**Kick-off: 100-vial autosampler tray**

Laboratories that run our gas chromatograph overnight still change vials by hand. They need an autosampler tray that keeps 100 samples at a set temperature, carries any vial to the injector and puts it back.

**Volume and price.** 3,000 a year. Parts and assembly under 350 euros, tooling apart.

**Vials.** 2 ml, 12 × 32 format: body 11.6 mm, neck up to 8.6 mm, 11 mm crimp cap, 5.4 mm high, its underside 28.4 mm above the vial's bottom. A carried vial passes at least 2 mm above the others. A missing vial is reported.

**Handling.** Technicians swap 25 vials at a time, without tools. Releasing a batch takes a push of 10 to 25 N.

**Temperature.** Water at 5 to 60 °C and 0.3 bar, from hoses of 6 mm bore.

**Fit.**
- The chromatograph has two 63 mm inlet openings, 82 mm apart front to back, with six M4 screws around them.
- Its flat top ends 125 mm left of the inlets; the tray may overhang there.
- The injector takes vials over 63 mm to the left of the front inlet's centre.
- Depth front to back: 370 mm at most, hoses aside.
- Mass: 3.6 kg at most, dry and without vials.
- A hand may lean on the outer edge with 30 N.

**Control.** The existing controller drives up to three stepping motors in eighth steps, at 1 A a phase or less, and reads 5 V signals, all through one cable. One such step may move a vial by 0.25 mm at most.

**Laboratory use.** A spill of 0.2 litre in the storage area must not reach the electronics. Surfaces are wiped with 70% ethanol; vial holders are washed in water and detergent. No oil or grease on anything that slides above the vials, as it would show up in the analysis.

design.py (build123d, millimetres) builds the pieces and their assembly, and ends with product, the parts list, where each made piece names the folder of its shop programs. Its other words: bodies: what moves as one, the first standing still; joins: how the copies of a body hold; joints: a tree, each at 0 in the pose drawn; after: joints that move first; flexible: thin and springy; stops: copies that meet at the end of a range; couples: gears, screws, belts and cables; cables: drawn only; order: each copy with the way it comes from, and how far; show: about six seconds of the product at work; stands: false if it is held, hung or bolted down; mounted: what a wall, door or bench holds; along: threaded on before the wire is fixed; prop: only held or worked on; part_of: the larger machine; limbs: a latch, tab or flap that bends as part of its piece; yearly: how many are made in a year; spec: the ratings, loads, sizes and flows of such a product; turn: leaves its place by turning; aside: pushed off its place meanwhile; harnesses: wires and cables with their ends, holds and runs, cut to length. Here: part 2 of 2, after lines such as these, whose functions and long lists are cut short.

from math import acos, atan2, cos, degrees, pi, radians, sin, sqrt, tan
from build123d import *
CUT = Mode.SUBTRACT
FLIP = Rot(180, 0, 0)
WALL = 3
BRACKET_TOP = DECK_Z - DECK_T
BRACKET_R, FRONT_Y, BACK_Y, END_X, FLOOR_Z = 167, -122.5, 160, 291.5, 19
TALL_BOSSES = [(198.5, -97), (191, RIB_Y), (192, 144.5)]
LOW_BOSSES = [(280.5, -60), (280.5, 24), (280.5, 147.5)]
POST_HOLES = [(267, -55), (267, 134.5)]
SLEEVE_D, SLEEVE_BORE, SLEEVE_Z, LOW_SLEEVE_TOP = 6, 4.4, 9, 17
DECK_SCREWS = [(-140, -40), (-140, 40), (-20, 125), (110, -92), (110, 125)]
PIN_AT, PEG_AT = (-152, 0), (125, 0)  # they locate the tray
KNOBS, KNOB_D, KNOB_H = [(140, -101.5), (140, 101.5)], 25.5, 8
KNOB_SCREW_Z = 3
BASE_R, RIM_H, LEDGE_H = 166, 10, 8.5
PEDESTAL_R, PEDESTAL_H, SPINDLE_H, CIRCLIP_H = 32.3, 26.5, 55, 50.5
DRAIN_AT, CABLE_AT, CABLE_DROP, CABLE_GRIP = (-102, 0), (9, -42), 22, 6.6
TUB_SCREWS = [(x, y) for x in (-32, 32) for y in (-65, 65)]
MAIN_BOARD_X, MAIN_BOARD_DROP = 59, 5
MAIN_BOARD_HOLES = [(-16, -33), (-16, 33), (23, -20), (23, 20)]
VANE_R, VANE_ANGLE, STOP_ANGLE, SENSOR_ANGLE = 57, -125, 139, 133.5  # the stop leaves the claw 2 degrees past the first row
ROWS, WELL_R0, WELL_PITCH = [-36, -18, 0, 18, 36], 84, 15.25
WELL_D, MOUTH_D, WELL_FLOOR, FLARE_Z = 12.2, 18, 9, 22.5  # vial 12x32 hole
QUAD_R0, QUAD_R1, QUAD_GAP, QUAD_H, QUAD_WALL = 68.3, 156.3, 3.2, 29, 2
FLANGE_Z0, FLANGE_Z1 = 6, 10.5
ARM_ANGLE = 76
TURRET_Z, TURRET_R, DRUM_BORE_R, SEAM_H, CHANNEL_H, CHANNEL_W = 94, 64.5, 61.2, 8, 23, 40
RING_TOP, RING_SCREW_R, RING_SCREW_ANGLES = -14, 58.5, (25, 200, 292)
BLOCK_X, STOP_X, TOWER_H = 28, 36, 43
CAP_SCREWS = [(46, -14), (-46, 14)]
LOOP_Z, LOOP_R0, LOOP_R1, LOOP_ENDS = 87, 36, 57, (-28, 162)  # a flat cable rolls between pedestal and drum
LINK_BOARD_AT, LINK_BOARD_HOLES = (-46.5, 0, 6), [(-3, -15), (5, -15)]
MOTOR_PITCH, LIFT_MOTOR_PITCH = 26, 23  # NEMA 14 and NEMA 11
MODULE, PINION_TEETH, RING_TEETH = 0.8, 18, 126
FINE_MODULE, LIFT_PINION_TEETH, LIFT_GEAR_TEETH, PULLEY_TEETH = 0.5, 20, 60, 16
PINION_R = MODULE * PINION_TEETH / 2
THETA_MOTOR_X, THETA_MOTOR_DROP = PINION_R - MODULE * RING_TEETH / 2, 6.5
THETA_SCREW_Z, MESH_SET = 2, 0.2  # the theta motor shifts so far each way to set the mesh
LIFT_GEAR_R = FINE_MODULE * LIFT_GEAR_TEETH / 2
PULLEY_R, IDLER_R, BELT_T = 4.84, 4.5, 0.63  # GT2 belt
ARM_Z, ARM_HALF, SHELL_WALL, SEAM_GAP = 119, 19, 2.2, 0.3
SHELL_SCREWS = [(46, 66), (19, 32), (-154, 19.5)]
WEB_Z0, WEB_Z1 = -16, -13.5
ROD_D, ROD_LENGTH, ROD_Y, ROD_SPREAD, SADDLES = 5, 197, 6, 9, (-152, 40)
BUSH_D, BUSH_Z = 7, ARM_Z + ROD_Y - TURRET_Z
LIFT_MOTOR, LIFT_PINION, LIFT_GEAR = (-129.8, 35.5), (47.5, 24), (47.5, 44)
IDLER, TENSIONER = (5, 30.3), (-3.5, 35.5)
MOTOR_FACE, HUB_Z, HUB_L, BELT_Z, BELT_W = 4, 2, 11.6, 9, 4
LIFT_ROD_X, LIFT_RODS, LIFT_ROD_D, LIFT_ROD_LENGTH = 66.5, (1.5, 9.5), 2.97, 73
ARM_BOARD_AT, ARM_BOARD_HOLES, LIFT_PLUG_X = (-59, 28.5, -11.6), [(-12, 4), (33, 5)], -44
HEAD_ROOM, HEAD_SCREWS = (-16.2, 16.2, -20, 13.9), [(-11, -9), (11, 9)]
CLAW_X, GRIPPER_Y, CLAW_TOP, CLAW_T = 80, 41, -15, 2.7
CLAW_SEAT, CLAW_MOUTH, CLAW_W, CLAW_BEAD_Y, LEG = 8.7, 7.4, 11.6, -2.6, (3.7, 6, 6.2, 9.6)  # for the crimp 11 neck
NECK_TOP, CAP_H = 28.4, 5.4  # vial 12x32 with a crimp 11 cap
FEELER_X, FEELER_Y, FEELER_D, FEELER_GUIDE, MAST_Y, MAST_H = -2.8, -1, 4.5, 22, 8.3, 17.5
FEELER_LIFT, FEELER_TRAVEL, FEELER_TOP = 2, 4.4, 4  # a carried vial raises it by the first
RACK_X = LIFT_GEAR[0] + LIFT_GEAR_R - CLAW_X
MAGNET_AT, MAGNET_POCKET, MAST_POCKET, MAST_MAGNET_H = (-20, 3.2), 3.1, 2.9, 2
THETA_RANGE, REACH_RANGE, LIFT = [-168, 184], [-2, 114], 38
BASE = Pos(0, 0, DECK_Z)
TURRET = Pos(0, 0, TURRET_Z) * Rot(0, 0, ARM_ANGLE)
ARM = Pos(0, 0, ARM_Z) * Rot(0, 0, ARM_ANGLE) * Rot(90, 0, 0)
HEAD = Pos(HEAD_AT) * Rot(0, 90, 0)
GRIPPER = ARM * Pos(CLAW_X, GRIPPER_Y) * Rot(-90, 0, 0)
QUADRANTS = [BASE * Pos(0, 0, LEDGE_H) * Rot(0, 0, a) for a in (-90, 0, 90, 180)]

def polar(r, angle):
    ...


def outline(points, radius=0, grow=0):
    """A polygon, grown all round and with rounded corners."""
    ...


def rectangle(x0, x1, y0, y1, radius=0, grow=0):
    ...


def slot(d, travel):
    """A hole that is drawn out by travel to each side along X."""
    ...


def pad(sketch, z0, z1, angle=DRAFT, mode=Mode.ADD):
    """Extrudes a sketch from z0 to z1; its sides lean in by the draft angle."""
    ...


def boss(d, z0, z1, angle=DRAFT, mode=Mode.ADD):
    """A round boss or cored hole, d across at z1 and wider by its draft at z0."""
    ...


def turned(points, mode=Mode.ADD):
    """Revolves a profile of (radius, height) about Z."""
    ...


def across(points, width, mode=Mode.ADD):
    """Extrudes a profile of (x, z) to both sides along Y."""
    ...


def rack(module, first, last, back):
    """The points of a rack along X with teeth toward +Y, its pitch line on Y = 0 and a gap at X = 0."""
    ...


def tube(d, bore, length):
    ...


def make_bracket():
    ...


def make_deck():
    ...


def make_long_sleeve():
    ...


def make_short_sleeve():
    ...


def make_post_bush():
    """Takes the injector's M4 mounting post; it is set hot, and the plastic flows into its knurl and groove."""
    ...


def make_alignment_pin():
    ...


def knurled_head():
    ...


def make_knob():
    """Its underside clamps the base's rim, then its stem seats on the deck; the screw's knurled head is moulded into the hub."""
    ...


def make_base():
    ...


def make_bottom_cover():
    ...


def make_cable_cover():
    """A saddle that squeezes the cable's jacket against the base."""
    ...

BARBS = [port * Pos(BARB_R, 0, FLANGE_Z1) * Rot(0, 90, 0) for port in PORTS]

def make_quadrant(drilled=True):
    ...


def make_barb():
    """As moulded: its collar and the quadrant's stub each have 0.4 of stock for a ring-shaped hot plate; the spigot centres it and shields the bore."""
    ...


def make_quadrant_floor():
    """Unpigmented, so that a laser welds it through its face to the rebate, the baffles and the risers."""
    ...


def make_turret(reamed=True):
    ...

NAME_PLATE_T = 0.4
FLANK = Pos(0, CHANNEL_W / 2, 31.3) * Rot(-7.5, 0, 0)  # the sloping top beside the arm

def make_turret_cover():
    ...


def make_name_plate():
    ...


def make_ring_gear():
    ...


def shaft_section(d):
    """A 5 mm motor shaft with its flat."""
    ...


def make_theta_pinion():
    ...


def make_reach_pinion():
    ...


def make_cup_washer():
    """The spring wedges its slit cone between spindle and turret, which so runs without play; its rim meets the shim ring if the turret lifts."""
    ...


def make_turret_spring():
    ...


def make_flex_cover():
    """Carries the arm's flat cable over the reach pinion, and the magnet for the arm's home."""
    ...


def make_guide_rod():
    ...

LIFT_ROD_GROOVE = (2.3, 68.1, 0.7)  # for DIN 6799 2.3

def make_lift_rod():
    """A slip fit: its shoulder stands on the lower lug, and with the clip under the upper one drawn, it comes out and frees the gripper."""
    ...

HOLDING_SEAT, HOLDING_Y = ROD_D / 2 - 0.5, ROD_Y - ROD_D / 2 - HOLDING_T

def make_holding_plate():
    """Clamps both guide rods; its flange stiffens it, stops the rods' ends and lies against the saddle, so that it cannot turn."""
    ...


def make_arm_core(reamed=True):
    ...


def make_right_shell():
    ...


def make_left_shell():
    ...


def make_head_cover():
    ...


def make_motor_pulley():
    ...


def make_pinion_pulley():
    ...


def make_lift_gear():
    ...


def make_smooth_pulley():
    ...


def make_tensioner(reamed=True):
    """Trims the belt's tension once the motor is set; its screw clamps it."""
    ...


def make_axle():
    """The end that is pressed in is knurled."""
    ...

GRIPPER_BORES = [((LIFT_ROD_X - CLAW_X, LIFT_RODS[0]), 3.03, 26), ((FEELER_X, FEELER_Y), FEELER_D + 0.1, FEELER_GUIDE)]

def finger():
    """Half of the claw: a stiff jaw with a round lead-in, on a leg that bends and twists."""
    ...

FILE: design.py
def make_gripper(drilled=True):
    """About the vial's axis: slide with rack, and a claw for the crimp 11 neck."""
    rod_x = LIFT_ROD_X - CLAW_X
    with BuildPart() as gripper:
        add(finger())
        mirror(about=Plane.YZ)
        pad(outline([(-16.8, -7), (-10.3, -7), (-10.3, -5.4), (6.6, -5.4), (6.6, 11.3), (-10.3, 11.3), (-10.3, 12.8), (-16.8, 12.8)]), 0, 3)
        with Locations(Pos(rod_x, LIFT_RODS[1]) * Rot(0, 0, 90)):  # the second rod only keeps it from turning
            pad(slot(3.1, 0.35), 0, 3, 0, CUT)
        pad(rectangle(rod_x, FEELER_X, -0.8, 1.2), 0, 9.15)  # the upper stop, under the head
        with BuildPart(mode=Mode.PRIVATE) as bar:
            with Locations(Pos(RACK_X, -4.5, LIFT_GEAR[1] - GRIPPER_Y) * Rot(0, -90, 0)):
                across(rack(FINE_MODULE, -2, 26, 5), 6)
            pad(rectangle(-20, rod_x, -7, -2), 0, 45, mode=Mode.INTERSECT)
        add(bar.part)
        pad(rectangle(-16, rod_x, -3, 0), 0, 25)
        for place, d, height in GRIPPER_BORES:  # for the first lift rod and the feeler
            with Locations(place):
                boss(d + 2.7, 0, height)
                boss(d - 0.7, height, 0, mode=CUT)
                if drilled:
                    boss(d, 0, height, 0, CUT)
        with Locations((FEELER_X, MAST_Y)):  # mast into which the home magnet is pressed
            boss(5.4, 0, MAST_H)
            boss(2, MAST_H, 3, mode=CUT)
            if drilled:
                seat = MAST_H - MAST_MAGNET_H
                turned([(0, MAST_H), (MAST_POCKET / 2, MAST_H), (MAST_POCKET / 2, seat), (0, seat - 0.3 * MAST_POCKET)], CUT)
    return gripper.part


FOOT_R, FOOT_H, FOOT_BORE, SPIGOT_D, SPIGOT_L = 7, 4.2, 3, 3.08, 4.5
FOOT_Z, COLLAR_Z = CLAW_TOP + CAP_H - FEELER_LIFT - FEELER_GUIDE, -FEELER_GUIDE - FEELER_TRAVEL
FEELER_PROFILE = [(0, COLLAR_Z - SPIGOT_L), (1.2, COLLAR_Z - SPIGOT_L), (SPIGOT_D / 2, COLLAR_Z - SPIGOT_L + 0.5), (SPIGOT_D / 2, COLLAR_Z), (FEELER_D / 2, COLLAR_Z),
                  (FEELER_D / 2, 0), (3, 0), (3, FEELER_TOP - 0.3), (2.7, FEELER_TOP), (0, FEELER_TOP)]


def make_feeler():
    """Its head carries the magnet for the vial sensor, which is read with the gripper at the top; its spigot is knurled."""
    with BuildPart() as feeler:
        turned(FEELER_PROFILE)
        boss(MAGNET_POCKET, FEELER_TOP, FEELER_TOP - 1, 0, CUT)
    return feeler.part


def make_feeler_foot():
    """Wide and shallow, so that a cap which enters the claw from the side lifts the feeler and does not cock it."""
    rim, collar = FOOT_H + 0.8, COLLAR_Z - FOOT_Z
    with BuildPart() as foot:
        turned([(0, 0), (0.8, 0), (FOOT_R, FOOT_H), (FOOT_R, rim), (5, rim), (3, 3.6), (2.95, collar), (0, collar)])
        boss(FOOT_BORE, collar, collar - SPIGOT_L - 0.5, 0, CUT)
    return foot.part


# Boards


ARM_NETS = ["ZA1", "ZA2", "ZB1", "ZB2", "GND", "+5V", "R_HOME", "Z_HOME", "VIAL", "GND"]
HEAD_NETS = ["+5V", "Z_HOME", "VIAL", "GND"]
THETA_NETS, REACH_NETS = ["TA1", "TA2", "TB1", "TB2"], ["RA1", "RA2", "RB1", "RB2"]
VANE_NETS = ["LED", "T_HOME", "GND"]
CABLE_NETS = THETA_NETS + REACH_NETS + ARM_NETS[:9] + ["T_HOME"]
# The head's Hall switches are unipolar and both magnets stand north up: a switch is off until its magnet has risen past it.
HOME_SWITCH_Y = GRIPPER_Y + MAST_H - MAST_MAGNET_H / 2 - 1.2
VIAL_SWITCH_Y = GRIPPER_Y + FEELER_GUIDE + FEELER_TOP


def board(size, holes, d):
    with BuildPart() as piece:
        pad(rectangle(*size), 0, 1.6, 0)
        with Locations(holes):
            Hole(d / 2)
    return piece.part


def make_termination_board():
    return board((-21, 26, -38, 38), MAIN_BOARD_HOLES, 3.2)


def make_turret_board():
    return board((-9, 9, -20, 10), LINK_BOARD_HOLES, 2.4)


def make_arm_board():
    return board((-50, 47, -11, 10), ARM_BOARD_HOLES, 2.4)


def make_sensor_board():
    return board((-15, 15, -13, 13), [(-x, y) for x, y in HEAD_SCREWS], 2.4)


# Bought parts


def make_motor(side, length, pitch, thread, depth):
    with BuildPart() as motor:
        Box(side, side, length, align=(Align.CENTER, Align.CENTER, Align.MAX))
        chamfer(motor.edges().filter_by(Axis.Z), (side - pitch) / 2 - 0.5)
        boss(22, 0, 2, 0)
        boss(5.1, 2, -6, 0, CUT)
        with GridLocations(pitch, pitch, 2, 2):
            Hole(thread / 2, depth)
    return motor.part


def make_motor_shaft(length, flat):
    with BuildPart() as shaft:
        boss(5, -5.9, length - flat, 0)
        pad(shaft_section(5), length - flat, length, 0)
    return shaft.part


def make_belt():
    """Round both toothed pulleys, with its back under the smooth one."""
    def path(grow):
        wheels = [(Vector(LIFT_MOTOR), PULLEY_R + grow), (Vector(LIFT_PINION), PULLEY_R + grow), (Vector(IDLER), grow - IDLER_R - BELT_T)]
        spans = []
        for (a, ra), (b, rb) in zip(wheels, wheels[1:] + wheels[:1]):
            normal = Vector(polar(1, degrees(atan2((b - a).Y, (b - a).X) - acos((ra - rb) / (b - a).length))))
            spans.append((a + normal * ra, b + normal * rb))
        with BuildSketch() as loop:
            with BuildLine():
                for (a, b), (c, _) in zip(spans, spans[1:] + spans[:1]):
                    Line(a, b)
                    TangentArc(b, c, tangent=b - a)
            make_face()
        return loop.sketch

    with BuildPart() as belt:
        pad(path(BELT_T), 0, BELT_W, 0)
        pad(path(0), 0, BELT_W, 0, CUT)
    return belt.part


def make_drain():
    with BuildPart() as drain:
        barbs = [point for z in range(-10, -26, -4) for point in ((3.5, z), (2.9, z - 4))]
        turned([(2, 10), (6, 10), (6, -6), (3, -6), (3, -10), *barbs, (2, -26)])  # M12 x 1.5, tail for 6 mm hose
        with BuildSketch():
            RegularPolygon(8.5, 6, major_radius=False)
        extrude(amount=-6)
    return drain.part


def make_theta_sensor():
    with BuildPart() as sensor:
        pad(rectangle(-12.3, 12.3, -3.2, 3.2, 3), 0, -2.5, 0)
        with GridLocations(7.8, 0, 2, 1):
            pad(rectangle(-2.25, 2.25, -3.2, 3.2), 0, 8.3, 0)
        with GridLocations(19, 0, 2, 1):
            Hole(1.6)
    return sensor.part


def make_screw(d, length, head, height, point=0.4):
    with BuildPart() as screw:
        turned([(0, -length), (d / 2 - point / 2, -length), (d / 2, point - length), (d / 2, 0), (head / 2, 0), (head / 2, height), (0, height)])
        fillet(screw.edges().sort_by(Axis.Z)[-1], 0.6)
        with BuildSketch(Plane.XY.offset(height)):
            RegularPolygon(0.43 * d, 6)
        extrude(amount=-height / 2, mode=CUT)
    return screw.part


def make_knob_screw(socket=True):
    with BuildPart() as screw:
        pad(knurled_head(), 0, 4, 0)
        boss(4, 0, -20, 0)
        if socket:
            with BuildSketch(Plane.XY.offset(4)):
                RegularPolygon(1.5, 6, major_radius=False)
            extrude(amount=-2, mode=CUT)
    return screw.part


def make_flat_screw(length):
    with BuildPart() as screw:
        turned([(0, -length), (1.5, -length), (1.5, -1.86), (3.36, 0), (0, 0)])
        with BuildSketch():
            RegularPolygon(1.15, 6)
        extrude(amount=-1.2, mode=CUT)
    return screw.part


def make_clip(groove, d, thickness, gap):
    with BuildPart() as clip:
        add(tube(d, groove, thickness))
        pad(rectangle(0, d, -gap / 2, gap / 2), 0, thickness, 0, CUT)
    return clip.part


def make_snap_ring():
    with BuildPart() as ring:  # DIN 471 30 x 1.5
        with BuildSketch():
            with Locations((0, 0.7)):
                Circle(17.1)
            add(rectangle(-6.1, 6.1, -20, 0))
            Circle(19.3, mode=Mode.INTERSECT)
            Circle(14.3, mode=CUT)
            add(rectangle(-2.1, 2.1, -20, 0), mode=CUT)
            with Locations((-4.1, -16.8), (4.1, -16.8)):
                Circle(1, mode=CUT)
        extrude(amount=1.5)
    return ring.part


def make_flex_clip():
    """Holds a flat cable, which runs along X, on a 2 mm rib."""
    with BuildPart() as clip:
        with Locations(Rot(0, 0, 90)):
            across([(6.4, 0.55), (-6, 0.55), (-6, -0.2), (-5.7, -0.2), (-5.6, 0.15), (6, 0.15), (6, -2.2), (-6, -2.15), (-6, -2.55), (6.4, -2.6)], 4)
    return clip.part


def make_vial():
    with BuildPart() as vial:  # vial 12x32 with a crimp 11 cap
        turned([(0, 0), (5.3, 0), (5.8, 0.5), (5.8, 22), (4.15, 24.5), (4.15, NECK_TOP), (5.5, NECK_TOP), (5.5, NECK_TOP + CAP_H - 0.5), (5, NECK_TOP + CAP_H), (0, NECK_TOP + CAP_H)])
    return vial.part


RATIO = RING_TEETH / PINION_TEETH
THETA_MOTOR = BASE * Pos(THETA_MOTOR_X, 0, -THETA_MOTOR_DROP)
THETA_SHAFT = THETA_MOTOR * Rot(0, 0, ARM_ANGLE * RATIO)
REACH_MOTOR = BASE * Pos(0, 0, PEDESTAL_H - WALL)
REACH_SHAFT = REACH_MOTOR * Rot(0, 0, ARM_ANGLE + 90)
THETA_SENSOR = BASE * Rot(0, 0, SENSOR_ANGLE) * Pos(VANE_R, 0)
MAIN_BOARD = BASE * Pos(MAIN_BOARD_X, 0, -MAIN_BOARD_DROP) * FLIP
LINK_BOARD, ARM_BOARD = TURRET * Pos(LINK_BOARD_AT), ARM * Pos(ARM_BOARD_AT)
LIFT_SHAFT = ARM * Pos(*LIFT_MOTOR, MOTOR_FACE)
AXLES = [ARM * Pos(*at, HUB_Z) for at in (LIFT_PINION, LIFT_GEAR, IDLER)]
HOLDERS = [ARM * Pos(x, HOLDING_Y) * Rot(-90, 0, facing) for x, facing in zip(SADDLES, (180, 0))]
LIFT_ROD_FEET = [ARM * Pos(LIFT_ROD_X, 0, -z) * Rot(-90, 0, 0) for z in LIFT_RODS]
FEELER = GRIPPER * Pos(FEELER_X, FEELER_Y, FEELER_GUIDE)
FLEX_CLIPS = [Rot(0, 0, LOOP_ENDS[0]) * Pos(LOOP_R0, 0, LOOP_Z) * Rot(90, -90, 0),
              Rot(0, 0, ARM_ANGLE + LOOP_ENDS[1]) * Pos(LOOP_R1, 0, LOOP_Z) * Rot(-90, -90, 0),
              TURRET * Pos(-23.5, 0, TOWER_H + 2.2) * Rot(0, 0, 180), ARM * Pos(-80, 39.6) * Rot(90, 0, 0)]
VIAL_R = WELL_R0 + 2 * WELL_PITCH
VIAL = QUADRANTS[2] * Pos(VIAL_R, 0, WELL_FLOOR)

if __name__ == "__main__":
    quadrant, quadrant_floor, barb, knob, magnet = make_quadrant(), make_quadrant_floor(), make_barb(), make_knob(), tube(3, 0, 1)
    motor, shaft = make_motor(35, 34, MOTOR_PITCH, 3, 4), make_motor_shaft(22, 15)
    case_screw, small_screw = make_screw(2.9, 9.5, 5.5, 2.4, 2.3), make_screw(2.2, 6, 4.2, 1.8, 1.8)
    case_screws = [*[BASE * Pos(*at, -WALL) * FLIP for at in TUB_SCREWS],
                   *[BASE * Pos(CABLE_AT) * Pos(x, 0, -CABLE_DROP - 2.5) * FLIP for x in (-9, 9)],
                   THETA_SENSOR * Pos(9.5, 0, -2.5) * FLIP,
                   *[TURRET * Pos(*polar(RING_SCREW_R, a), RING_TOP - 2.5) * FLIP for a in RING_SCREW_ANGLES],
                   *[TURRET * Pos(*at, CHANNEL_H - 3.5) for at in CAP_SCREWS],
                   *[place * FLIP for place in HOLDERS],
                   ARM * Pos(*TENSIONER, HUB_Z - 0.1)]
    small_screws = [*[LINK_BOARD * Pos(*at, 1.6) for at in LINK_BOARD_HOLES], *[ARM_BOARD * Pos(*at, 1.6) for at in ARM_BOARD_HOLES]]
    bushes = [ARM * Rot(0, a, 0) * Pos(z, ROD_Y, BLOCK_X - 2) for a in (90, -90) for z in (-ROD_SPREAD, ROD_SPREAD)]
    assembly = Compound(children=[
        Location() * make_bracket(),  # Bracket-1
        Pos(0, 0, BRACKET_TOP) * make_deck(),  # Deck-1
        *[Pos(*at, SLEEVE_Z) * make_long_sleeve() for at in TALL_BOSSES],  # Long sleeve
        *[Pos(*at, SLEEVE_Z) * make_short_sleeve() for at in LOW_BOSSES],  # Short sleeve
        Pos(*POST_HOLES[0], FLOOR_Z) * make_post_bush(),  # Post bush-1
        *[Pos(*at, BRACKET_TOP) * tube(4, 3, -6) for at in DECK_SCREWS],  # Insert
        *[BASE * Pos(at) * make_flat_screw(8) for at in DECK_SCREWS],  # Deck screw
        *[Pos(*at, BRACKET_TOP) * FLIP * (tube(7.9, 4, 2) + tube(5.4, 4, -0.9)) for at in KNOBS],  # Clinch nut
        BASE * Pos(PIN_AT) * make_alignment_pin(),  # Alignment pin-1
        *[BASE * Pos(*at, RIM_H) * knob for at in KNOBS],  # Knob
        *[BASE * Pos(*at, RIM_H + KNOB_SCREW_Z) * make_knob_screw() for at in KNOBS],  # Knob screw
        BASE * make_base(),  # Base-1
        BASE * make_bottom_cover(),  # Bottom cover-1
        BASE * Pos(*CABLE_AT, -CABLE_DROP) * make_cable_cover(),  # Cable cover-1
        BASE * Pos(*DRAIN_AT, -7) * make_drain(),  # Drain-1
        BASE * Pos(*DRAIN_AT, -6.43) * Torus(6.75, 0.75),  # O-ring-1
        MAIN_BOARD * make_termination_board(),  # Termination board-1
        *[MAIN_BOARD * Pos(*at, 1.6) * make_screw(2.9, 8, 5.5, 2.4, 2.3) for at in MAIN_BOARD_HOLES],  # Board screw
        THETA_SENSOR * make_theta_sensor(),  # Theta sensor-1
        THETA_MOTOR * Rot(0, 0, 135) * motor,  # Motor-1
        REACH_MOTOR * Rot(0, 0, 180) * motor,  # Motor-2
        *[place * shaft for place in (THETA_SHAFT, REACH_SHAFT)],  # Motor shaft
        *[THETA_MOTOR * at * Pos(0, 0, THETA_MOTOR_DROP + THETA_SCREW_Z) * make_screw(3, 12, 5.6, 2.4) for at in PolarLocations(MOTOR_PITCH / sqrt(2), 2, 90)],  # Theta motor screw
        *[REACH_MOTOR * at * Pos(0, 0, WALL) * make_flat_screw(6) for at in GridLocations(MOTOR_PITCH, MOTOR_PITCH, 2, 2)],  # Reach motor screw
        THETA_SHAFT * Pos(0, 0, 16) * make_theta_pinion(),  # Theta pinion-1
        *[place * make_clip(7.8, 8.8, 5, 0.8) for place in (THETA_SHAFT * Pos(0, 0, 9.8), REACH_SHAFT * Pos(0, 0, 15.8))],  # Hub ring
        REACH_SHAFT * Pos(0, 0, 45) * make_reach_pinion(),  # Reach pinion-1
        *[BASE * Pos(0, 0, PEDESTAL_H + z) * tube(60, 40, 1) for z in (0, 4)],  # Thrust washer
        BASE * Pos(0, 0, PEDESTAL_H + 1) * tube(60, 40, 3),  # Thrust bearing-1
        TURRET * make_turret(),  # Turret-1
        TURRET * Pos(0, 0, RING_TOP) * make_ring_gear(),  # Ring gear-1
        Pos(0, 0, TURRET_Z + 6) * make_cup_washer(),  # Cup washer-1
        TURRET * Pos(0, 0, 7.5) * make_turret_spring(),  # Turret spring-1
        BASE * Pos(0, 0, CIRCLIP_H - 1) * tube(42, 30, 1),  # Shim ring-1
        BASE * Pos(0, 0, CIRCLIP_H) * make_snap_ring(),  # Snap ring-1
        LINK_BOARD * make_turret_board(),  # Turret board-1
        TURRET * make_turret_cover(),  # Turret cover-1
        *[TURRET * Rot(0, 0, a) * FLANK * Pos(0, 0, -NAME_PLATE_T) * make_name_plate() for a in (0, 180)],  # Name plate
        TURRET * Pos(0, 0, TOWER_H) * make_flex_cover(),  # Flex cover-1
        *[place * (tube(BUSH_D, 5.03, 4) + tube(11, 5.03, -1)) for place in bushes],  # Bush
        *[ARM * Pos((sum(SADDLES) - ROD_LENGTH) / 2, ROD_Y, z) * Rot(0, 90, 0) * make_guide_rod() for z in (-ROD_SPREAD, ROD_SPREAD)],  # Guide rod
        *[place * make_holding_plate() for place in HOLDERS],  # Holding plate
        ARM * make_arm_core(),  # Arm core-1
        ARM * make_left_shell(),  # Left shell-1
        ARM * make_right_shell(),  # Right shell-1
        *[ARM * Pos(*at, ARM_HALF - 3) * make_screw(2.9, 25, 5.5, 2.4, 2.3) for at in SHELL_SCREWS],  # Shell screw
        ARM_BOARD * make_arm_board(),  # Arm board-1
        ARM * HEAD * Rot(0, 180, 0) * make_sensor_board(),  # Sensor board-1
        ARM * HEAD * make_head_cover(),  # Head cover-1
        *[ARM * HEAD * Pos(*at, 2.5) * make_screw(2.2, 9.5, 4.2, 1.8, 1.8) for at in HEAD_SCREWS],  # Head screw
        LIFT_SHAFT * make_motor(28, 20, LIFT_MOTOR_PITCH, 2.5, 3.5),  # Lift motor-1
        LIFT_SHAFT * make_motor_shaft(11, 8.5),  # Lift motor shaft-1
        *[LIFT_SHAFT * at * Pos(0, 0, 2.5) * make_screw(2.5, 5, 5, 2.1) for at in GridLocations(LIFT_MOTOR_PITCH, LIFT_MOTOR_PITCH, 2, 2)],  # Lift motor screw
        ARM * Pos(*LIFT_MOTOR, BELT_Z + BELT_W + 0.4) * make_motor_pulley(),  # Motor pulley-1
        *[place * make_axle() for place in AXLES],  # Axle
        AXLES[0] * make_pinion_pulley(),  # Pinion pulley-1
        AXLES[1] * make_lift_gear(),  # Lift gear-1
        AXLES[2] * make_smooth_pulley(),  # Smooth pulley-1
        *[place * Pos(0, 0, HUB_L + 0.15) * make_clip(2.3, 6, 0.6, 1.9) for place in AXLES],  # Axle clip
        ARM * Pos(*TENSIONER, HUB_Z - 0.1) * make_tensioner(),  # Tensioner-1
        ARM * Pos(0, 0, BELT_Z) * make_belt(),  # Belt-1
        *[place * make_lift_rod() for place in LIFT_ROD_FEET],  # Lift rod
        *[place * Pos(0, 0, LIFT_ROD_GROOVE[1] + 0.05) * make_clip(2.3, 6, 0.6, 1.9) for place in LIFT_ROD_FEET],  # Rod clip
        GRIPPER * make_gripper(),  # Gripper-1
        FEELER * make_feeler(),  # Feeler-1
        FEELER * Pos(0, 0, FOOT_Z) * make_feeler_foot(),  # Feeler foot-1
        *[place * magnet for place in (TURRET * Pos(*MAGNET_AT, TOWER_H), FEELER * Pos(0, 0, FEELER_TOP - 1))],  # Magnet
        GRIPPER * Pos(FEELER_X, MAST_Y, MAST_H - MAST_MAGNET_H) * tube(3, 0, MAST_MAGNET_H),  # Mast magnet-1
        *[place * make_flex_clip() for place in FLEX_CLIPS],  # Flex clip
        *[place * case_screw for place in case_screws],  # Case screw
        *[place * small_screw for place in small_screws],  # Small screw
        *[place * quadrant for place in QUADRANTS[:3]],  # Quadrant
        QUADRANTS[3] * quadrant,  # Blue quadrant-1
        *[place * quadrant_floor for place in QUADRANTS],  # Quadrant floor
        *[place * stub * barb for place in QUADRANTS[:3] for stub in BARBS],  # Barb
        *[QUADRANTS[3] * stub * barb for stub in BARBS],  # Blue barb
        VIAL * make_vial(),  # Vial-1
    ])


def copies(name, last, first=1):
    return [f"{name}-{k}" for k in range(first, last + 1)]


def at(frame, x=0, y=0, z=0):
    return [round(c, 3) for c in (frame * Pos(x, y, z)).position]


def way(frame, x, y, z):
    return [round(c, 6) for c in (frame * Pos(x, y, z)).position - frame.position]


def made(material, finish, *names, **more):
    return {name: {"folder": name.lower().removeprefix("blue ").replace(" ", "_"), "material": material, "finish": finish, **more} for name in names}


def put(source, travel, *names):
    return {"put": list(names), "from": source, "travel": travel}


def joint(name, kind, on, place, axis, span=None, **more):
    return {"name": name, "type": kind, "on": on, "moves": name, "at": at(place), "axis": axis, **({"range": span} if span else {}), **more}


def tapped(d, pitch, depth, spacing):
    return [{"male": False, "d": d, "pitch": pitch, "from": at(hole), "to": at(hole, z=-depth)} for hole in GridLocations(spacing, spacing, 2, 2)]


def socket(board_name, reference):
    return {"board": f"{board_name} board-1", "ref": reference}


def tape(copy, place):
    return {"by": "tape", "on": copy, "at": at(place), "along": way(place, 1, 0, 0)}


def clipped(k):
    place = FLEX_CLIPS[k - 1]
    return {"by": f"Flex clip-{k}", "after": f"Flex clip-{k}", "at": at(place), "along": way(place, 1, 0, 0), "row": way(place, 0, 1, 0)}


def leads(name, after, start, end, run, nets, gauge, amps, **holds):
    wires = [[net, f"a.{k}", f"b.{k}", f"{gauge} {colour}", amps] for k, (net, colour) in enumerate(zip(nets, ("red", "blue", "green", "black")), 1)]
    return {"name": name, "after": after, "ends": {"a": start, "b": end}, "holds": holds, "runs": [["a", *run, "b"]], "wires": wires}


def outlet(copy, place):
    return {"on": copy, "by": "lead", "at": at(place), "out": way(place, 1, 0, 0), "row": way(place, 0, 1, 0), "pitch": 1.2}


def flex(name, after, start, end, holds, lead_in, loop, lead_out, pins):
    cores = [[net, str(k), str(pin), "white", 0.4 if k < 5 else 0.02] for k, (net, pin) in enumerate(zip(ARM_NETS, pins), 1)]
    return {"name": name, "after": after, "ends": {"a": start, "b": end}, "holds": dict(zip(("fixed", "moving"), holds)),
            "runs": [{"via": ["a", *lead_in, "fixed"], "dressed": True}, ["fixed", *loop, "moving"], {"via": ["moving", *lead_out, "b"], "dressed": True}],
            "cables": [{"kind": "FFC 10-way 1.0 pitch", "from": "a", "to": "b", "cores": cores}]}


FINGERS = {"front finger": 1, "rear finger": -1}
UP, DOWN = [0, 0, 1], [0, 0, -1]
AHEAD, BACK, RIGHT, LEFT = way(ARM, 1, 0, 0), way(ARM, -1, 0, 0), way(ARM, 0, 0, 1), way(ARM, 0, 0, -1)
TOPS, FLOORS = copies("Quadrant", 3) + ["Blue quadrant-1"], copies("Quadrant floor", 4)
NIPPLES = copies("Barb", 6) + copies("Blue barb", 2)
RACKS = list(zip(TOPS, FLOORS, NIPPLES[::2], NIPPLES[1::2]))
REACH_RATE, RACK_RATE = radians(PINION_R), radians(LIFT_GEAR_R)  # mm a degree
LIFT_RATE = RACK_RATE * LIFT_PINION_TEETH / LIFT_GEAR_TEETH
CARRY = round(GRIPPER.position.Z + CLAW_TOP - VIAL.position.Z - NECK_TOP, 1)  # how far the claw lifts a vial
UNDER = 0.6  # the claw passes so far under the cap
PICK = -(CARRY + UNDER) / LIFT_RATE
# The claw comes down beside a vial; the controller then turns it 1.5 past the well and back, as the vial leans before it snaps in
BESIDE, TOUCH = (degrees(mm / VIAL_R) for mm in (9.5, 6))
TAB_SWING, FINGER_SWING = 7.5, 2
SNAPPING = {"feeler": FEELER_LIFT + UNDER, **dict.fromkeys(FINGERS, FINGER_SWING)}
SHUT = dict.fromkeys(FINGERS, 0)
DRAIN_THREAD = {"male": True, "d": 12, "pitch": 1.5, "from": [0, 0, 10], "to": [0, 0, 1.5]}
DRAIN_PORT = {"male": False, "d": 12, "pitch": 1.5, "from": [*DRAIN_AT, -5.85], "to": [*DRAIN_AT, WALL]}
NEMA_14 = "NEMA 14 stepper motor with leads, 35 x 34, D shaft 5 x 22, 0.18 N m, 0.8 A"
NEMA_11 = "short NEMA 11 stepper motor, 28 x 20, D shaft 5 x 11, 0.025 N m, 0.4 A"
CORE_COLOURS = ["white", "brown", "green", "yellow", "grey", "pink", "blue", "red", "black", "violet", "grey-pink", "red-blue", "white-green", "brown-green",
                "white-yellow", "yellow-brown", "white-grey", "grey-brown"]
CORES = [(net, str(k), colour, 0.8 if k < 9 else 0.4 if k < 13 else 0.03) for k, (net, colour) in enumerate(zip(CABLE_NETS, CORE_COLOURS), 1)]
SADDLE = BASE * Pos(*CABLE_AT, -CABLE_DROP - CABLE_GRIP / 2)
TILT_AT, TILT = (50.5, 0, 35), 3  # raising a quadrant's outer edge about this point draws its toes from under the guides
LIFT_OUT = (sin(radians(15)), 0, cos(radians(15)))

product = {
    "name": "GC autosampler 100-vial tray",
    "yearly": 3000,
    "part_of": "gas chromatograph",
    "stands": False,
    "mounted": ["Bracket-1"],  # on the chromatograph's own six screws, through the sleeves
    "pieces": {
        **made("PBT-GF30", "#cdc9bb plastic", "Bracket", "Turret"),
        **made("PBT-GF30", "#cdc9bb plastic", "Base", threads=[DRAIN_PORT]),
        **made("PBT-GF30", "black plastic", "Arm core", "Tensioner"),
        **made("PC-ABS", "#d5d2c5 plastic", "Turret cover", "Right shell", "Bottom cover", "Cable cover", "Flex cover"),
        **made("PC-ABS", "#deddbf plastic", "Left shell", "Head cover"),
        **made("PP", "#adaea7 plastic", "Quadrant", "Barb"),
        **made("PP", "#9396a3 plastic", "Blue quadrant", "Blue barb"),
        **made("PP", "#e4e3da plastic", "Quadrant floor"),
        **made("PA6", "#15171f plastic", "Knob", "Theta pinion"),
        **made("acetal (POM)", "white plastic", "Ring gear", "Reach pinion", "Cup washer", "Motor pulley", "Smooth pulley", "Feeler foot"),
        **made("PA6", "white plastic", "Lift gear"),
        **made("acetal (POM)", "black plastic", "Pinion pulley", "Gripper"),
        **made("PC", "#c9c7bb plastic", "Name plate"),
        **made("aluminium 5052-H32", "#d8d6cb paint", "Deck"),
        **made("stainless steel 304", "stainless steel", "Long sleeve", "Short sleeve", "Holding plate"),
        **made("stainless spring steel 301", "stainless steel", "Turret spring"),
        **made("stainless steel 303", "stainless steel", "Post bush", "Alignment pin", "Guide rod", "Lift rod", "Axle", "Feeler"),
        **made("FR4", "green plastic", "Termination board", "Turret board", "Arm board", "Sensor board"),
        "Motor": {"bought": NEMA_14, "material": "steel", "finish": "black paint", "grams": 166, "threads": tapped(3, 0.5, 4, MOTOR_PITCH)},
        "Motor shaft": {"bought": NEMA_14, "material": "stainless steel 303", "finish": "ground steel", "grams": 4},
        "Lift motor": {"bought": NEMA_11, "material": "steel", "finish": "black paint", "grams": 62, "threads": tapped(2.5, 0.45, 3.5, LIFT_MOTOR_PITCH)},
        "Lift motor shaft": {"bought": NEMA_11, "material": "stainless steel 303", "finish": "ground steel", "grams": 3},
        "Theta sensor": {"bought": "slotted optical switch with leads, 3.3 mm slot, 5 V 0.1 W", "material": "PC", "finish": "black plastic", "grams": 2},
        "Belt": {"bought": "timing belt GT2, 4 wide, endless, 388 long", "material": "rubber", "finish": "black rubber", "grams": 2, "flexible": True},
        "Thrust bearing": {"bought": "needle roller thrust bearing AXK 4060", "material": "bearing steel 100Cr6", "finish": "bright steel", "grams": 16},
        "Thrust washer": {"bought": "thrust washer AS 4060", "material": "bearing steel 100Cr6", "finish": "ground steel", "grams": 12},
        "Bush": {"bought": "dry-running polymer bush 5 x 7 x 5 with flange", "material": "filled pa6 with solid lubricant", "finish": "dark grey plastic", "grams": 0.2},
        "Shim ring": {"bought": "shim ring 30 x 42 x 1, steel, DIN 988", "material": "steel", "finish": "steel", "grams": 5},
        "Snap ring": {"bought": "shaft circlip DIN 471 30 x 1.5, groove 28.6 x 1.6", "material": "spring steel", "finish": "blackened steel", "grams": 3, "flexible": True},
        "Hub ring": {"bought": "compression ring clip for an 8 mm plastic hub, 5 wide", "material": "spring steel", "finish": "blackened steel", "grams": 0.5, "flexible": True},
        "Flex clip": {"bought": "edge clip for 2 mm panels, 4 x 12", "material": "spring steel", "finish": "blackened steel", "grams": 0.3, "flexible": True},
        "Vial": {"bought": "vial 12x32 with crimp cap 11", "material": "glass", "finish": "clear", "grams": 4, "prop": True},
        "Drain": {"bought": "hose tail M12 x 1.5 for 6 mm hose, 17 across flats, 36 long", "material": "brass", "finish": "brass", "grams": 23, "threads": [DRAIN_THREAD]},
        "Insert": {"bought": "INSERT M3x6"},
        "Clinch nut": {"bought": "CLINCH M4"},
        "O-ring": {"bought": "ORING 12x1.5"},
        "Magnet": {"bought": "MAGNET 3x1"},
        "Mast magnet": {"bought": "MAGNET 3x2"},
        "Axle clip": {"bought": "DIN6799 2.3"},
        "Rod clip": {"bought": "DIN6799 2.3"},
        # The deck's and the motors' screws go in with threadlocker
        "Deck screw": {"bought": "ISO10642 M3x8"},
        "Knob screw": {"bought": "socket cap screw M4 x 20 with straight-knurled head", "material": "stainless steel 304", "finish": "stainless steel", "grams": 3,
                       "threads": [{"male": True, "d": 4, "pitch": 0.7, "from": [0, 0, 0], "to": [0, 0, -20]}]},
        "Theta motor screw": {"bought": "ISO7045 M3x12"},
        "Reach motor screw": {"bought": "ISO10642 M3x6"},
        "Lift motor screw": {"bought": "ISO7045 M2.5x5"},
        "Case screw": {"bought": "TAPPING 2.9x9.5"},
        "Board screw": {"bought": "TAPPING 2.9x8"},
        "Shell screw": {"bought": "TAPPING 2.9x25"},
        "Small screw": {"bought": "TAPPING 2.2x6"},
        "Head screw": {"bought": "TAPPING 2.2x9.5"},
    },
    "bodies": {
        "frame": ["Bracket-1"],
        "theta motor": ["Motor shaft-1", "Theta pinion-1", "Hub ring-1"],
        "turret": ["Turret-1", "Ring gear-1", "Turret cover-1", "Turret board-1", "Flex cover-1", "Magnet-1", *copies("Flex clip", 3, 2), *copies("Name plate", 2), *copies("Bush", 4),
                   *copies("Case screw", 12, 8), *copies("Small screw", 2)],
        "reach motor": ["Motor shaft-2", "Reach pinion-1", "Hub ring-2"],
        "arm": ["Arm core-1", "Left shell-1", "Right shell-1", "Head cover-1", "Arm board-1", "Sensor board-1", "Lift motor-1", "Tensioner-1", "Belt-1", "Flex clip-4",
                *copies("Guide rod", 2), *copies("Holding plate", 2), *copies("Lift rod", 2), *copies("Rod clip", 2), *copies("Axle", 3), *copies("Axle clip", 3),
                *copies("Shell screw", 3), *copies("Head screw", 2), *copies("Lift motor screw", 4), *copies("Case screw", 15, 13), *copies("Small screw", 4, 3)],
        "lift motor": ["Lift motor shaft-1", "Motor pulley-1"],
        "pinion pulley": ["Pinion pulley-1"],
        "smooth pulley": ["Smooth pulley-1"],
        "lift gear": ["Lift gear-1"],
        "gripper": ["Gripper-1", "Mast magnet-1"],
        "feeler": ["Feeler-1", "Feeler foot-1", "Magnet-2"],
        **{f"knob {k}": [f"Knob-{k}", f"Knob screw-{k}"] for k in (1, 2)},
        **{f"quadrant {k}": list(names) for k, names in enumerate(RACKS, 1)},
        "vial": ["Vial-1"],
    },
    "joins": [
        *[[name, "Bracket-1", "glue"] for name in copies("Long sleeve", 3) + copies("Short sleeve", 3)],
        *[[name, "Bracket-1", "press"] for name in copies("Insert", 5) + ["Post bush-1"]],  # the inserts are melted in
        *[[name, "Deck-1", "press"] for name in copies("Clinch nut", 2) + ["Alignment pin-1"]],  # the nuts are clinched: the sheet flows into their groove
        *[[f"Knob-{k}", f"Knob screw-{k}", "overmould"] for k in (1, 2)],
        *[[top, name, "weld"] for top, *names in RACKS for name in names],  # floors by laser, barbs on a hot plate
        *[[name, "Turret-1", "press"] for name in copies("Bush", 4)], ["Flex cover-1", "Turret-1", "glue"],
        *[[name, "Turret cover-1", "glue"] for name in copies("Name plate", 2)],
        *[[name, "Arm core-1", "press"] for name in copies("Axle", 2)],
        ["Axle-3", "Tensioner-1", "press"], ["Feeler-1", "Feeler foot-1", "press"],
        *[[plate, rod, "clamp"] for plate in copies("Holding plate", 2) for rod in copies("Guide rod", 2)],
        ["Hub ring-1", "Theta pinion-1", "clamp"], ["Hub ring-2", "Reach pinion-1", "clamp"],
        *[[clip, rib, "clamp"] for clip, rib in zip(copies("Flex clip", 4), ("Base-1", "Turret-1", "Flex cover-1", "Arm core-1"))],
        # Flats carry the torque; spring rings keep the pinions tight, and the right shell shuts in the motor pulley.
        ["Theta pinion-1", "Motor shaft-1", "press"], ["Reach pinion-1", "Motor shaft-2", "press"], ["Motor pulley-1", "Lift motor shaft-1", "press"],
        ["Magnet-1", "Flex cover-1", "glue"], ["Mast magnet-1", "Gripper-1", "press"], ["Magnet-2", "Feeler-1", "glue"],
    ],
    "joints": [
        joint("theta motor", "hinge", "frame", THETA_MOTOR, UP, [a * RATIO for a in THETA_RANGE]),
        joint("turret", "hinge", "frame", TURRET, UP, THETA_RANGE),
        # The reach motor's stator stands in the base; the controller steps it along with the turret, so its angle counts from there
        joint("reach motor", "hinge", "turret", REACH_MOTOR, DOWN, [s / REACH_RATE for s in REACH_RANGE]),
        joint("arm", "slide", "turret", ARM * Pos(0, ROD_Y), AHEAD, REACH_RANGE),
        joint("lift motor", "hinge", "arm", LIFT_SHAFT, LEFT, [-LIFT / LIFT_RATE, 0]),
        joint("pinion pulley", "hinge", "arm", AXLES[0], LEFT),
        joint("lift gear", "hinge", "arm", AXLES[1], RIGHT),
        joint("smooth pulley", "hinge", "arm", AXLES[2], LEFT),
        joint("gripper", "slide", "arm", ARM * Pos(LIFT_ROD_X, GRIPPER_Y, -LIFT_RODS[0]), UP, [-LIFT, 0]),
        joint("feeler", "slide", "gripper", FEELER, UP, [0, FEELER_TRAVEL], holds_by="load"),
        *[joint(f"knob {k}", "screw", "frame", BASE * Pos(xy), UP, [0, 2520], pitch=0.7, comes_out=True) for k, xy in enumerate(KNOBS, 1)],
        # In its seat its tab and toes hold a quadrant; with the tab pressed, a hand tilts it and then lifts it out.
        *[joint(f"quadrant {k}", "turn-slide", "frame", place * Pos(TILT_AT), way(place, *LIFT_OUT), {"turn": [0, TILT], "slide": [0, 160]},
                about=way(place, 0, -1, 0), comes_out=True, holds_by="hand",
                after={f"quadrant {k}.turn": TILT, f"tab {k}": TAB_SWING, "theta motor": -ARM_ANGLE * RATIO * (k % 2)}) for k, place in enumerate(QUADRANTS, 1)],
        # The vial only stands in its well; the claw is what lifts it and carries it round the tray's axis
        joint("vial", "turn-slide", "quadrant 3", Pos(0, 0, VIAL.position.Z), UP, {"slide": [0, 180], "turn": [-144, 0]}, loose=True, after={"vial.slide": CARRY}),
    ],
    "limbs": [
        *[{"name": f"tab {k}", "of": top, "box": [[158.5, -7.9, -5.2], [164, 7.9, FLANGE_Z1]], "at": at(place, 159.4, 0, 11.7), "axis": way(place, 0, 1, 0), "range": [0, TAB_SWING]}
          for k, (top, place) in enumerate(zip(TOPS, QUADRANTS), 1)],
        *[{"name": name, "of": "Gripper-1", "box": [[4.4 * side - 2, -4, CLAW_TOP - 3], [4.4 * side + 2, LEG[3] + 0.5, -0.5]],
           "at": at(GRIPPER, 4.4 * side, 7.6, -0.5), "axis": way(GRIPPER, 0, -side, 0), "range": [0, FINGER_SWING]} for name, side in FINGERS.items()],
    ],
    "couples": [
        {"follows": "turret", "drive": "theta motor", "ratio": 1 / RATIO, "between": ["Ring gear-1", "Theta pinion-1"]},
        {"follows": "arm", "drive": "reach motor", "ratio": REACH_RATE, "between": ["Arm core-1", "Reach pinion-1"]},
        {"follows": "pinion pulley", "drive": "lift motor", "between": ["Pinion pulley-1", "Motor pulley-1"], "belt": "Belt-1"},
        {"follows": "smooth pulley", "drive": "lift motor", "between": ["Smooth pulley-1", "Motor pulley-1"], "belt": "Belt-1", "crossed": True},
        {"follows": "lift gear", "drive": "pinion pulley", "ratio": LIFT_PINION_TEETH / LIFT_GEAR_TEETH, "between": ["Lift gear-1", "Pinion pulley-1"]},
        {"follows": "gripper", "drive": "lift gear", "ratio": RACK_RATE, "between": ["Gripper-1", "Lift gear-1"]},
    ],
    "stops": [
        *[{"joint": "turret", "at": a, "between": ["Ring gear-1", "Base-1"]} for a in THETA_RANGE],
        *[{"joint": "arm", "at": s, "between": ["Arm core-1", "Turret-1"]} for s in REACH_RANGE],
        *[{"joint": "gripper", "at": z, "between": ["Gripper-1", "Arm core-1"]} for z in (-LIFT, 0)],
        {"joint": "feeler", "at": 0, "between": ["Feeler-1", "Gripper-1"]},
        {"joint": "feeler", "at": FEELER_TRAVEL, "between": ["Feeler foot-1", "Gripper-1"]},
        *[{"joint": f"knob {k}", "at": 0, "between": [f"Knob-{k}", "Base-1"]} for k in (1, 2)],
        *[{"joint": f"quadrant {k}.{move}", "at": 0, "between": [top, "Base-1"]} for k, top in enumerate(TOPS, 1) for move in ("turn", "slide")],
    ],
    "order": [
        {"put": ["Bracket-1"]},
        put(UP, 60, *copies("Long sleeve", 3), *copies("Short sleeve", 3), *copies("Insert", 5), "Post bush-1"),
        {"group": "deck", "steps": [{"put": ["Deck-1"]}, put(DOWN, 10, *copies("Clinch nut", 2)), put(UP, 10, "Alignment pin-1")]},
        put(UP, 20, "@deck"), put(UP, 20, *copies("Deck screw", 5)),

        {"group": "turret", "steps": [
            {"put": ["Turret-1"]}, put(DOWN, 20, "Flex clip-2"), put(DOWN, 20, "Ring gear-1"), put(DOWN, 20, *copies("Case screw", 10, 8)),
            {"put": copies("Bush", 2), "path": [way(ARM, -10, 0, 0), [0, 0, 30]]}, {"put": copies("Bush", 4, 3), "path": [way(ARM, 10, 0, 0), [0, 0, 30]]},
            put(UP, 50, "Turret board-1"), put(UP, 50, *copies("Small screw", 2))]},
        {"group": "gripper", "steps": [
            {"put": ["Gripper-1"]}, put(UP, 30, "Mast magnet-1"), put(UP, 60, "Feeler-1"),
            {**put(RIGHT, 25, "Feeler foot-1"), "aside": {"Feeler-1": [0, 0, SPIGOT_L + 0.5]}}, put(UP, 40, "Magnet-2")]},
        {"group": "arm", "steps": [
            {"put": ["Arm core-1"]}, put(LEFT, 40, "Lift motor-1", "Lift motor shaft-1"),
            put(RIGHT, 35, *copies("Lift motor screw", 4), "Arm board-1", "Tensioner-1"),
            put(RIGHT, 35, *copies("Small screw", 4, 3), "Case screw-15", *copies("Axle", 3)),
            {"put": ["@gripper"], "path": [[0, 0, -18], way(ARM, 0, 0, 40)]}, put(UP, 90, *copies("Lift rod", 2)), put(BACK, 8, *copies("Rod clip", 2)),
            put(RIGHT, 20, "Lift gear-1", "Smooth pulley-1", "Flex clip-4"), put(RIGHT, 20, "Pinion pulley-1"), put(AHEAD, 5, *copies("Axle clip", 3)),
            put(RIGHT, 20, "Belt-1"), put(RIGHT, 20, "Motor pulley-1"), put(AHEAD, 20, "Sensor board-1"),
            put(AHEAD, 20, "Head cover-1"), put(AHEAD, 20, *copies("Head screw", 2)),
            put(DOWN, 30, "Holding plate-2"), put(DOWN, 30, "Case screw-14"),  # a turn loose, until the arm is on its rods
            put(LEFT, 30, "Left shell-1"), put(RIGHT, 30, "Right shell-1"), put(RIGHT, 35, *copies("Shell screw", 3))]},
        {"group": "tray", "steps": [
            {"put": ["Base-1"]}, put(DOWN, 30, "O-ring-1", "Theta sensor-1", "Termination board-1"),
            put(DOWN, 30, "Drain-1", "Case screw-7", *copies("Board screw", 4)),
            put(DOWN, 80, "Motor-2", "Motor shaft-2"), put(DOWN, 60, "Motor-1", "Motor shaft-1"),
            {"group": "theta pinion", "steps": [{"put": ["Theta pinion-1"]}, put(DOWN, 10, "Hub ring-1")]},
            {"group": "reach pinion", "steps": [{"put": ["Reach pinion-1"]}, put(DOWN, 20, "Hub ring-2")]},
            put(UP, 70, *copies("Theta motor screw", 2), *copies("Reach motor screw", 4)), put(UP, 70, "@theta pinion"), put(UP, 70, "@reach pinion"),
            put(UP, 60, "Thrust washer-1"), put(UP, 60, "Thrust bearing-1"), put(UP, 60, "Thrust washer-2", "Flex clip-1"), put(UP, 80, "@turret"),
            put(UP, 50, "Cup washer-1"), put(UP, 50, "Turret spring-1"), put(UP, 40, "Shim ring-1"), put(UP, 40, "Snap ring-1"),
            {"group": "flex cover", "steps": [{"put": ["Flex cover-1"]}, put(DOWN, 5, "Magnet-1")]}, put(UP, 10, "@flex cover"),
            put(UP, 50, "Turret cover-1"), put(UP, 40, *copies("Case screw", 12, 11), *copies("Name plate", 2)),
            put(BACK, 220, *copies("Guide rod", 2)), put(RIGHT, 20, "Flex clip-3"),
            {**put(UP, 40, "@arm"), "aside": dict.fromkeys(copies("Guide rod", 2), way(ARM, -7, 0, 0))},  # the rods then slide forward into the front saddle
            {"put": ["Holding plate-1"], "path": [[0, 0, -16], way(ARM, -30, 0, 0)]}, put(DOWN, 120, "Case screw-13"),
            put(DOWN, 30, "Cable cover-1"), put(DOWN, 30, *copies("Case screw", 6, 5)),
            put(DOWN, 50, "Bottom cover-1"), put(DOWN, 60, *copies("Case screw", 4))]},
        put(UP, 60, "@tray"),
        *[step for k in (1, 2) for step in ({"group": f"knob {k}", "steps": [{"put": [f"Knob screw-{k}"]}, put(DOWN, 30, f"Knob-{k}")]}, put(UP, 30, f"@knob {k}"))],
        *[step for k, ((top, floor, *nipples), place) in enumerate(zip(RACKS, QUADRANTS), 1) for step in (
            {"group": f"quadrant {k}", "steps": [{"put": [top]}, put(DOWN, 20, floor), *[put(way(place * stub, 0, 0, 1), 10, name) for name, stub in zip(nipples, BARBS)]]},
            {**put(way(place, *LIFT_OUT), 8, f"@quadrant {k}"), "turn": {"at": at(place, *TILT_AT), "axis": way(place, 0, -1, 0), "angle": TILT}})],
        put(UP, 130, "Vial-1"),
    ],
    "harnesses": [
        # The cable goes on for about a metre to a plug at the controller, which fuses the supplies and earths the screen
        {"name": "Controller cable", "after": "Case screw-13",
         "ends": {"plug": socket("Termination", "J1"), "strip": {"by": "strip", "at": at(SADDLE, y=16), "along": [0, -1, 0]},
                  "controller": {"by": "open", "at": [12, -185, 3.7], "out": [0, 1, 0]}},
         "holds": {"saddle": {"by": "Cable cover-1", "at": at(SADDLE), "along": [0, -1, 0]}},
         "runs": [["plug", 80, [55, -8, 32], [20, -10, 35], "strip", 16, "saddle", 150, [10, -110, 12], "controller"]],
         "wires": [[net, f"plug.{pin}", f"strip.{pin}", f"0.14 mm2 {colour}", amps] for net, pin, colour, amps in CORES],
         "cables": [{"kind": "18x0.14 screened cable", "d": 7.3, "from": "strip", "to": "controller",
                     "cores": [[net, pin, pin, colour, amps] for net, pin, colour, amps in CORES]}]},
        leads("Theta motor leads", "@reach pinion", outlet("Motor-1", THETA_MOTOR * Rot(0, 0, 45) * Pos(17.5, 0, -30)), socket("Termination", "J2"),
              [115, [0, 27, 28], [55, 29, 32]], THETA_NETS, "AWG26", 0.8),
        leads("Reach motor leads", "@reach pinion", outlet("Motor-2", REACH_MOTOR * Rot(0, 0, 90) * Pos(17.5, 0, -30)), socket("Termination", "J3"),
              [85, [12, 27, 50], [55, 15, 39]], REACH_NETS, "AWG26", 0.8),
        leads("Theta sensor leads", "@reach pinion", outlet("Theta sensor-1", THETA_SENSOR * Pos(0, 0, -2.5) * Rot(0, 90, 0)), socket("Termination", "J4"),
              [50, [-33, 41, 52], "tape", 70, [42, 36, 41]], VANE_NETS, "AWG28", 0.02, tape=tape("Base-1", BASE * Pos(0, 42, -1))),
        flex("Theta flex", "Flex clip-2", {**socket("Termination", "J5"), "after": "Flex clip-1"}, {**socket("Turret", "J1"), "after": "Small screw-2"}, [clipped(1), clipped(2)],
             [0, [LOOP_R0, 0, 55], [LOOP_R0, 0, LOOP_Z]],
             [200, *[[*polar(r, a), LOOP_Z] for r, a in ((33, -65), (33, -105), (33, -145), (33, -185), (49, -202), (60, -185), (60, -150))]],
             [0, at(TURRET, -LOOP_R1, 0, LOOP_Z - TURRET_Z), at(TURRET, -LOOP_R1, 0, 8.6)], range(10, 0, -1)),
        flex("Reach flex", "Flex clip-4", {**socket("Turret", "J2"), "after": "Guide rod-2"}, socket("Arm", "J1"), [clipped(3), clipped(4)],
             [0, at(TURRET, -32.5, 0, 8.5), at(TURRET, -32.5, 0, TOWER_H + 2.2)], [90, *[at(ARM, *xy) for xy in ((-14, 23), (-11, 30), (-14, 36), (-22, 39), (-45, 39))]],
             [0, at(ARM, -89, 39.2), at(ARM, -89, 39.2, -9.1)], range(1, 11)),
        leads("Lift motor leads", "Axle-1", outlet("Lift motor-1", LIFT_SHAFT * Pos(14, 0, -16.5)), socket("Arm", "J2"),
              [32, at(ARM, -111, 33, -3), at(ARM, -107, 30, 5)], ARM_NETS[:4], "AWG28", 0.4),
        leads("Sensor lead", "Sensor board-1", socket("Arm", "J3"), socket("Sensor", "J1"),
              [70, at(ARM, 5, 22, -10), at(ARM, 28, 23, -11), "tape", 75, at(ARM, 38, 71, -8), at(ARM, 56, 76, -2)], HEAD_NETS, "AWG30", 0.01,
              tape=tape("Arm core-1", ARM * Pos(38, 45, WEB_Z1 + 1) * Rot(0, 0, 90))),
    ],
    "spec": {
        "size": [459, 332, 208], "grams": 3200, "volts": 24, "watts": 20,
        "mates": [["Quadrant-1", "vial 12x32 hole"]],
        "wetted": TOPS + FLOORS, "meets": ["water", "ethanol"], "range_c": [5, 60], "bar": 0.3,
        "flows": [{"of": "water", "bar": 0.3, "in": at(QUADRANTS[0] * BARBS[0], z=9), "out": at(QUADRANTS[0] * BARBS[1], z=9), "bore": 3}],  # each quadrant alike
        "work": [{"drive": "theta motor", "by": "motor", "out": "turret", "travel": 352, "newtons": 300, "rated": 180},
                 {"drive": "reach motor", "by": "motor", "out": "arm", "travel": 116, "newtons": 3, "rated": 180},
                 {"drive": "lift motor", "by": "motor", "out": "gripper", "travel": LIFT, "newtons": 1, "rated": 25}],
        "loads": [{"on": "Gripper-1", "newtons": 1, "way": DOWN}, {"on": "Quadrant-1", "newtons": 30, "way": DOWN}, {"in": "Quadrant-1", "bar": 0.3}],
        "acts": [
            {"act": "press tab", "joint": "tab 2", "from": 0, "to": TAB_SWING, "grip": "Quadrant-2", "at": at(QUADRANTS[1], 160.2, 0, 7.2), "hold": "Base-1",
             "by": ["Quadrant-2"], "curve": [[0, 0], [TAB_SWING, 16]], "source": "worked"},
            {"act": "lift", "joint": "quadrant 2.slide", "from": 0, "to": 60, "grip": "Quadrant-2", "at": at(QUADRANTS[1], *polar(QUAD_R1 - 2, ROWS[1]), QUAD_H - 2), "hold": "Base-1",
             "by": [], "curve": [[0, 1.1], [60, 1.1]], "source": "worked"},
            {"act": "tube from hole", "joint": "vial.slide", "from": 0, "to": 40, "grip": "Vial-1", "at": at(VIAL, z=31), "hold": "Quadrant-3",
             "by": [], "curve": [[0, 0.04], [40, 0.04]], "source": "worked"},
            {"act": "hose on barb", "mate": "silicone hose 6 x 9", "grip": "Barb-2", "at": at(QUADRANTS[0] * BARBS[1], z=9), "hold": "Quadrant-1",
             "by": ["Barb-2"], "curve": [[0, 0], [3.5, 22], [7, 33], [9, 37]], "source": "worked"},
            *[{"act": f"loosen knob {k}", "joint": f"knob {k}", "from": 0, "to": 360, "grip": f"Knob-{k}", "at": at(BASE, *xy, RIM_H + KNOB_H / 2), "hold": "Deck-1",
               "by": [[f"Knob-{k}", "Base-1"], [f"Knob screw-{k}", f"Clinch nut-{k}"]], "curve": [[0, 250], [30, 5], [360, 5]], "source": "worked"}
              for k, xy in enumerate(KNOBS, 1)],
        ],
    },
    "show": [
        {"move": {"theta motor": (90 + BESIDE - ARM_ANGLE) * RATIO, "reach motor": (VIAL_R - CLAW_X) / REACH_RATE}, "seconds": 0.7},
        {"move": {"lift motor": PICK, "feeler": UNDER}, "seconds": 0.5},
        {"move": {"theta motor": (90 + TOUCH - ARM_ANGLE) * RATIO, **SNAPPING}, "seconds": 0.2},
        {"move": {"theta motor": (90 - ARM_ANGLE) * RATIO}, "seconds": 0.3},
        {"move": {"lift motor": 0, "vial.slide": CARRY, "feeler": FEELER_LIFT, **SHUT}, "seconds": 0.6},
        {"move": {"theta motor": (-54 - ARM_ANGLE) * RATIO, "vial.turn": -144}, "seconds": 1.6},
        {"move": {"lift motor": PICK, "vial.slide": 0, **SNAPPING}, "seconds": 0.6},
        {"move": {"theta motor": (-54 + BESIDE - ARM_ANGLE) * RATIO}, "seconds": 0.3},
        {"move": {"lift motor": 0, "feeler": 0, **SHUT}, "seconds": 0.5},
        {"move": {"theta motor": (-4 - ARM_ANGLE) * RATIO, "reach motor": 112 / REACH_RATE}, "seconds": 1},
    ],
}
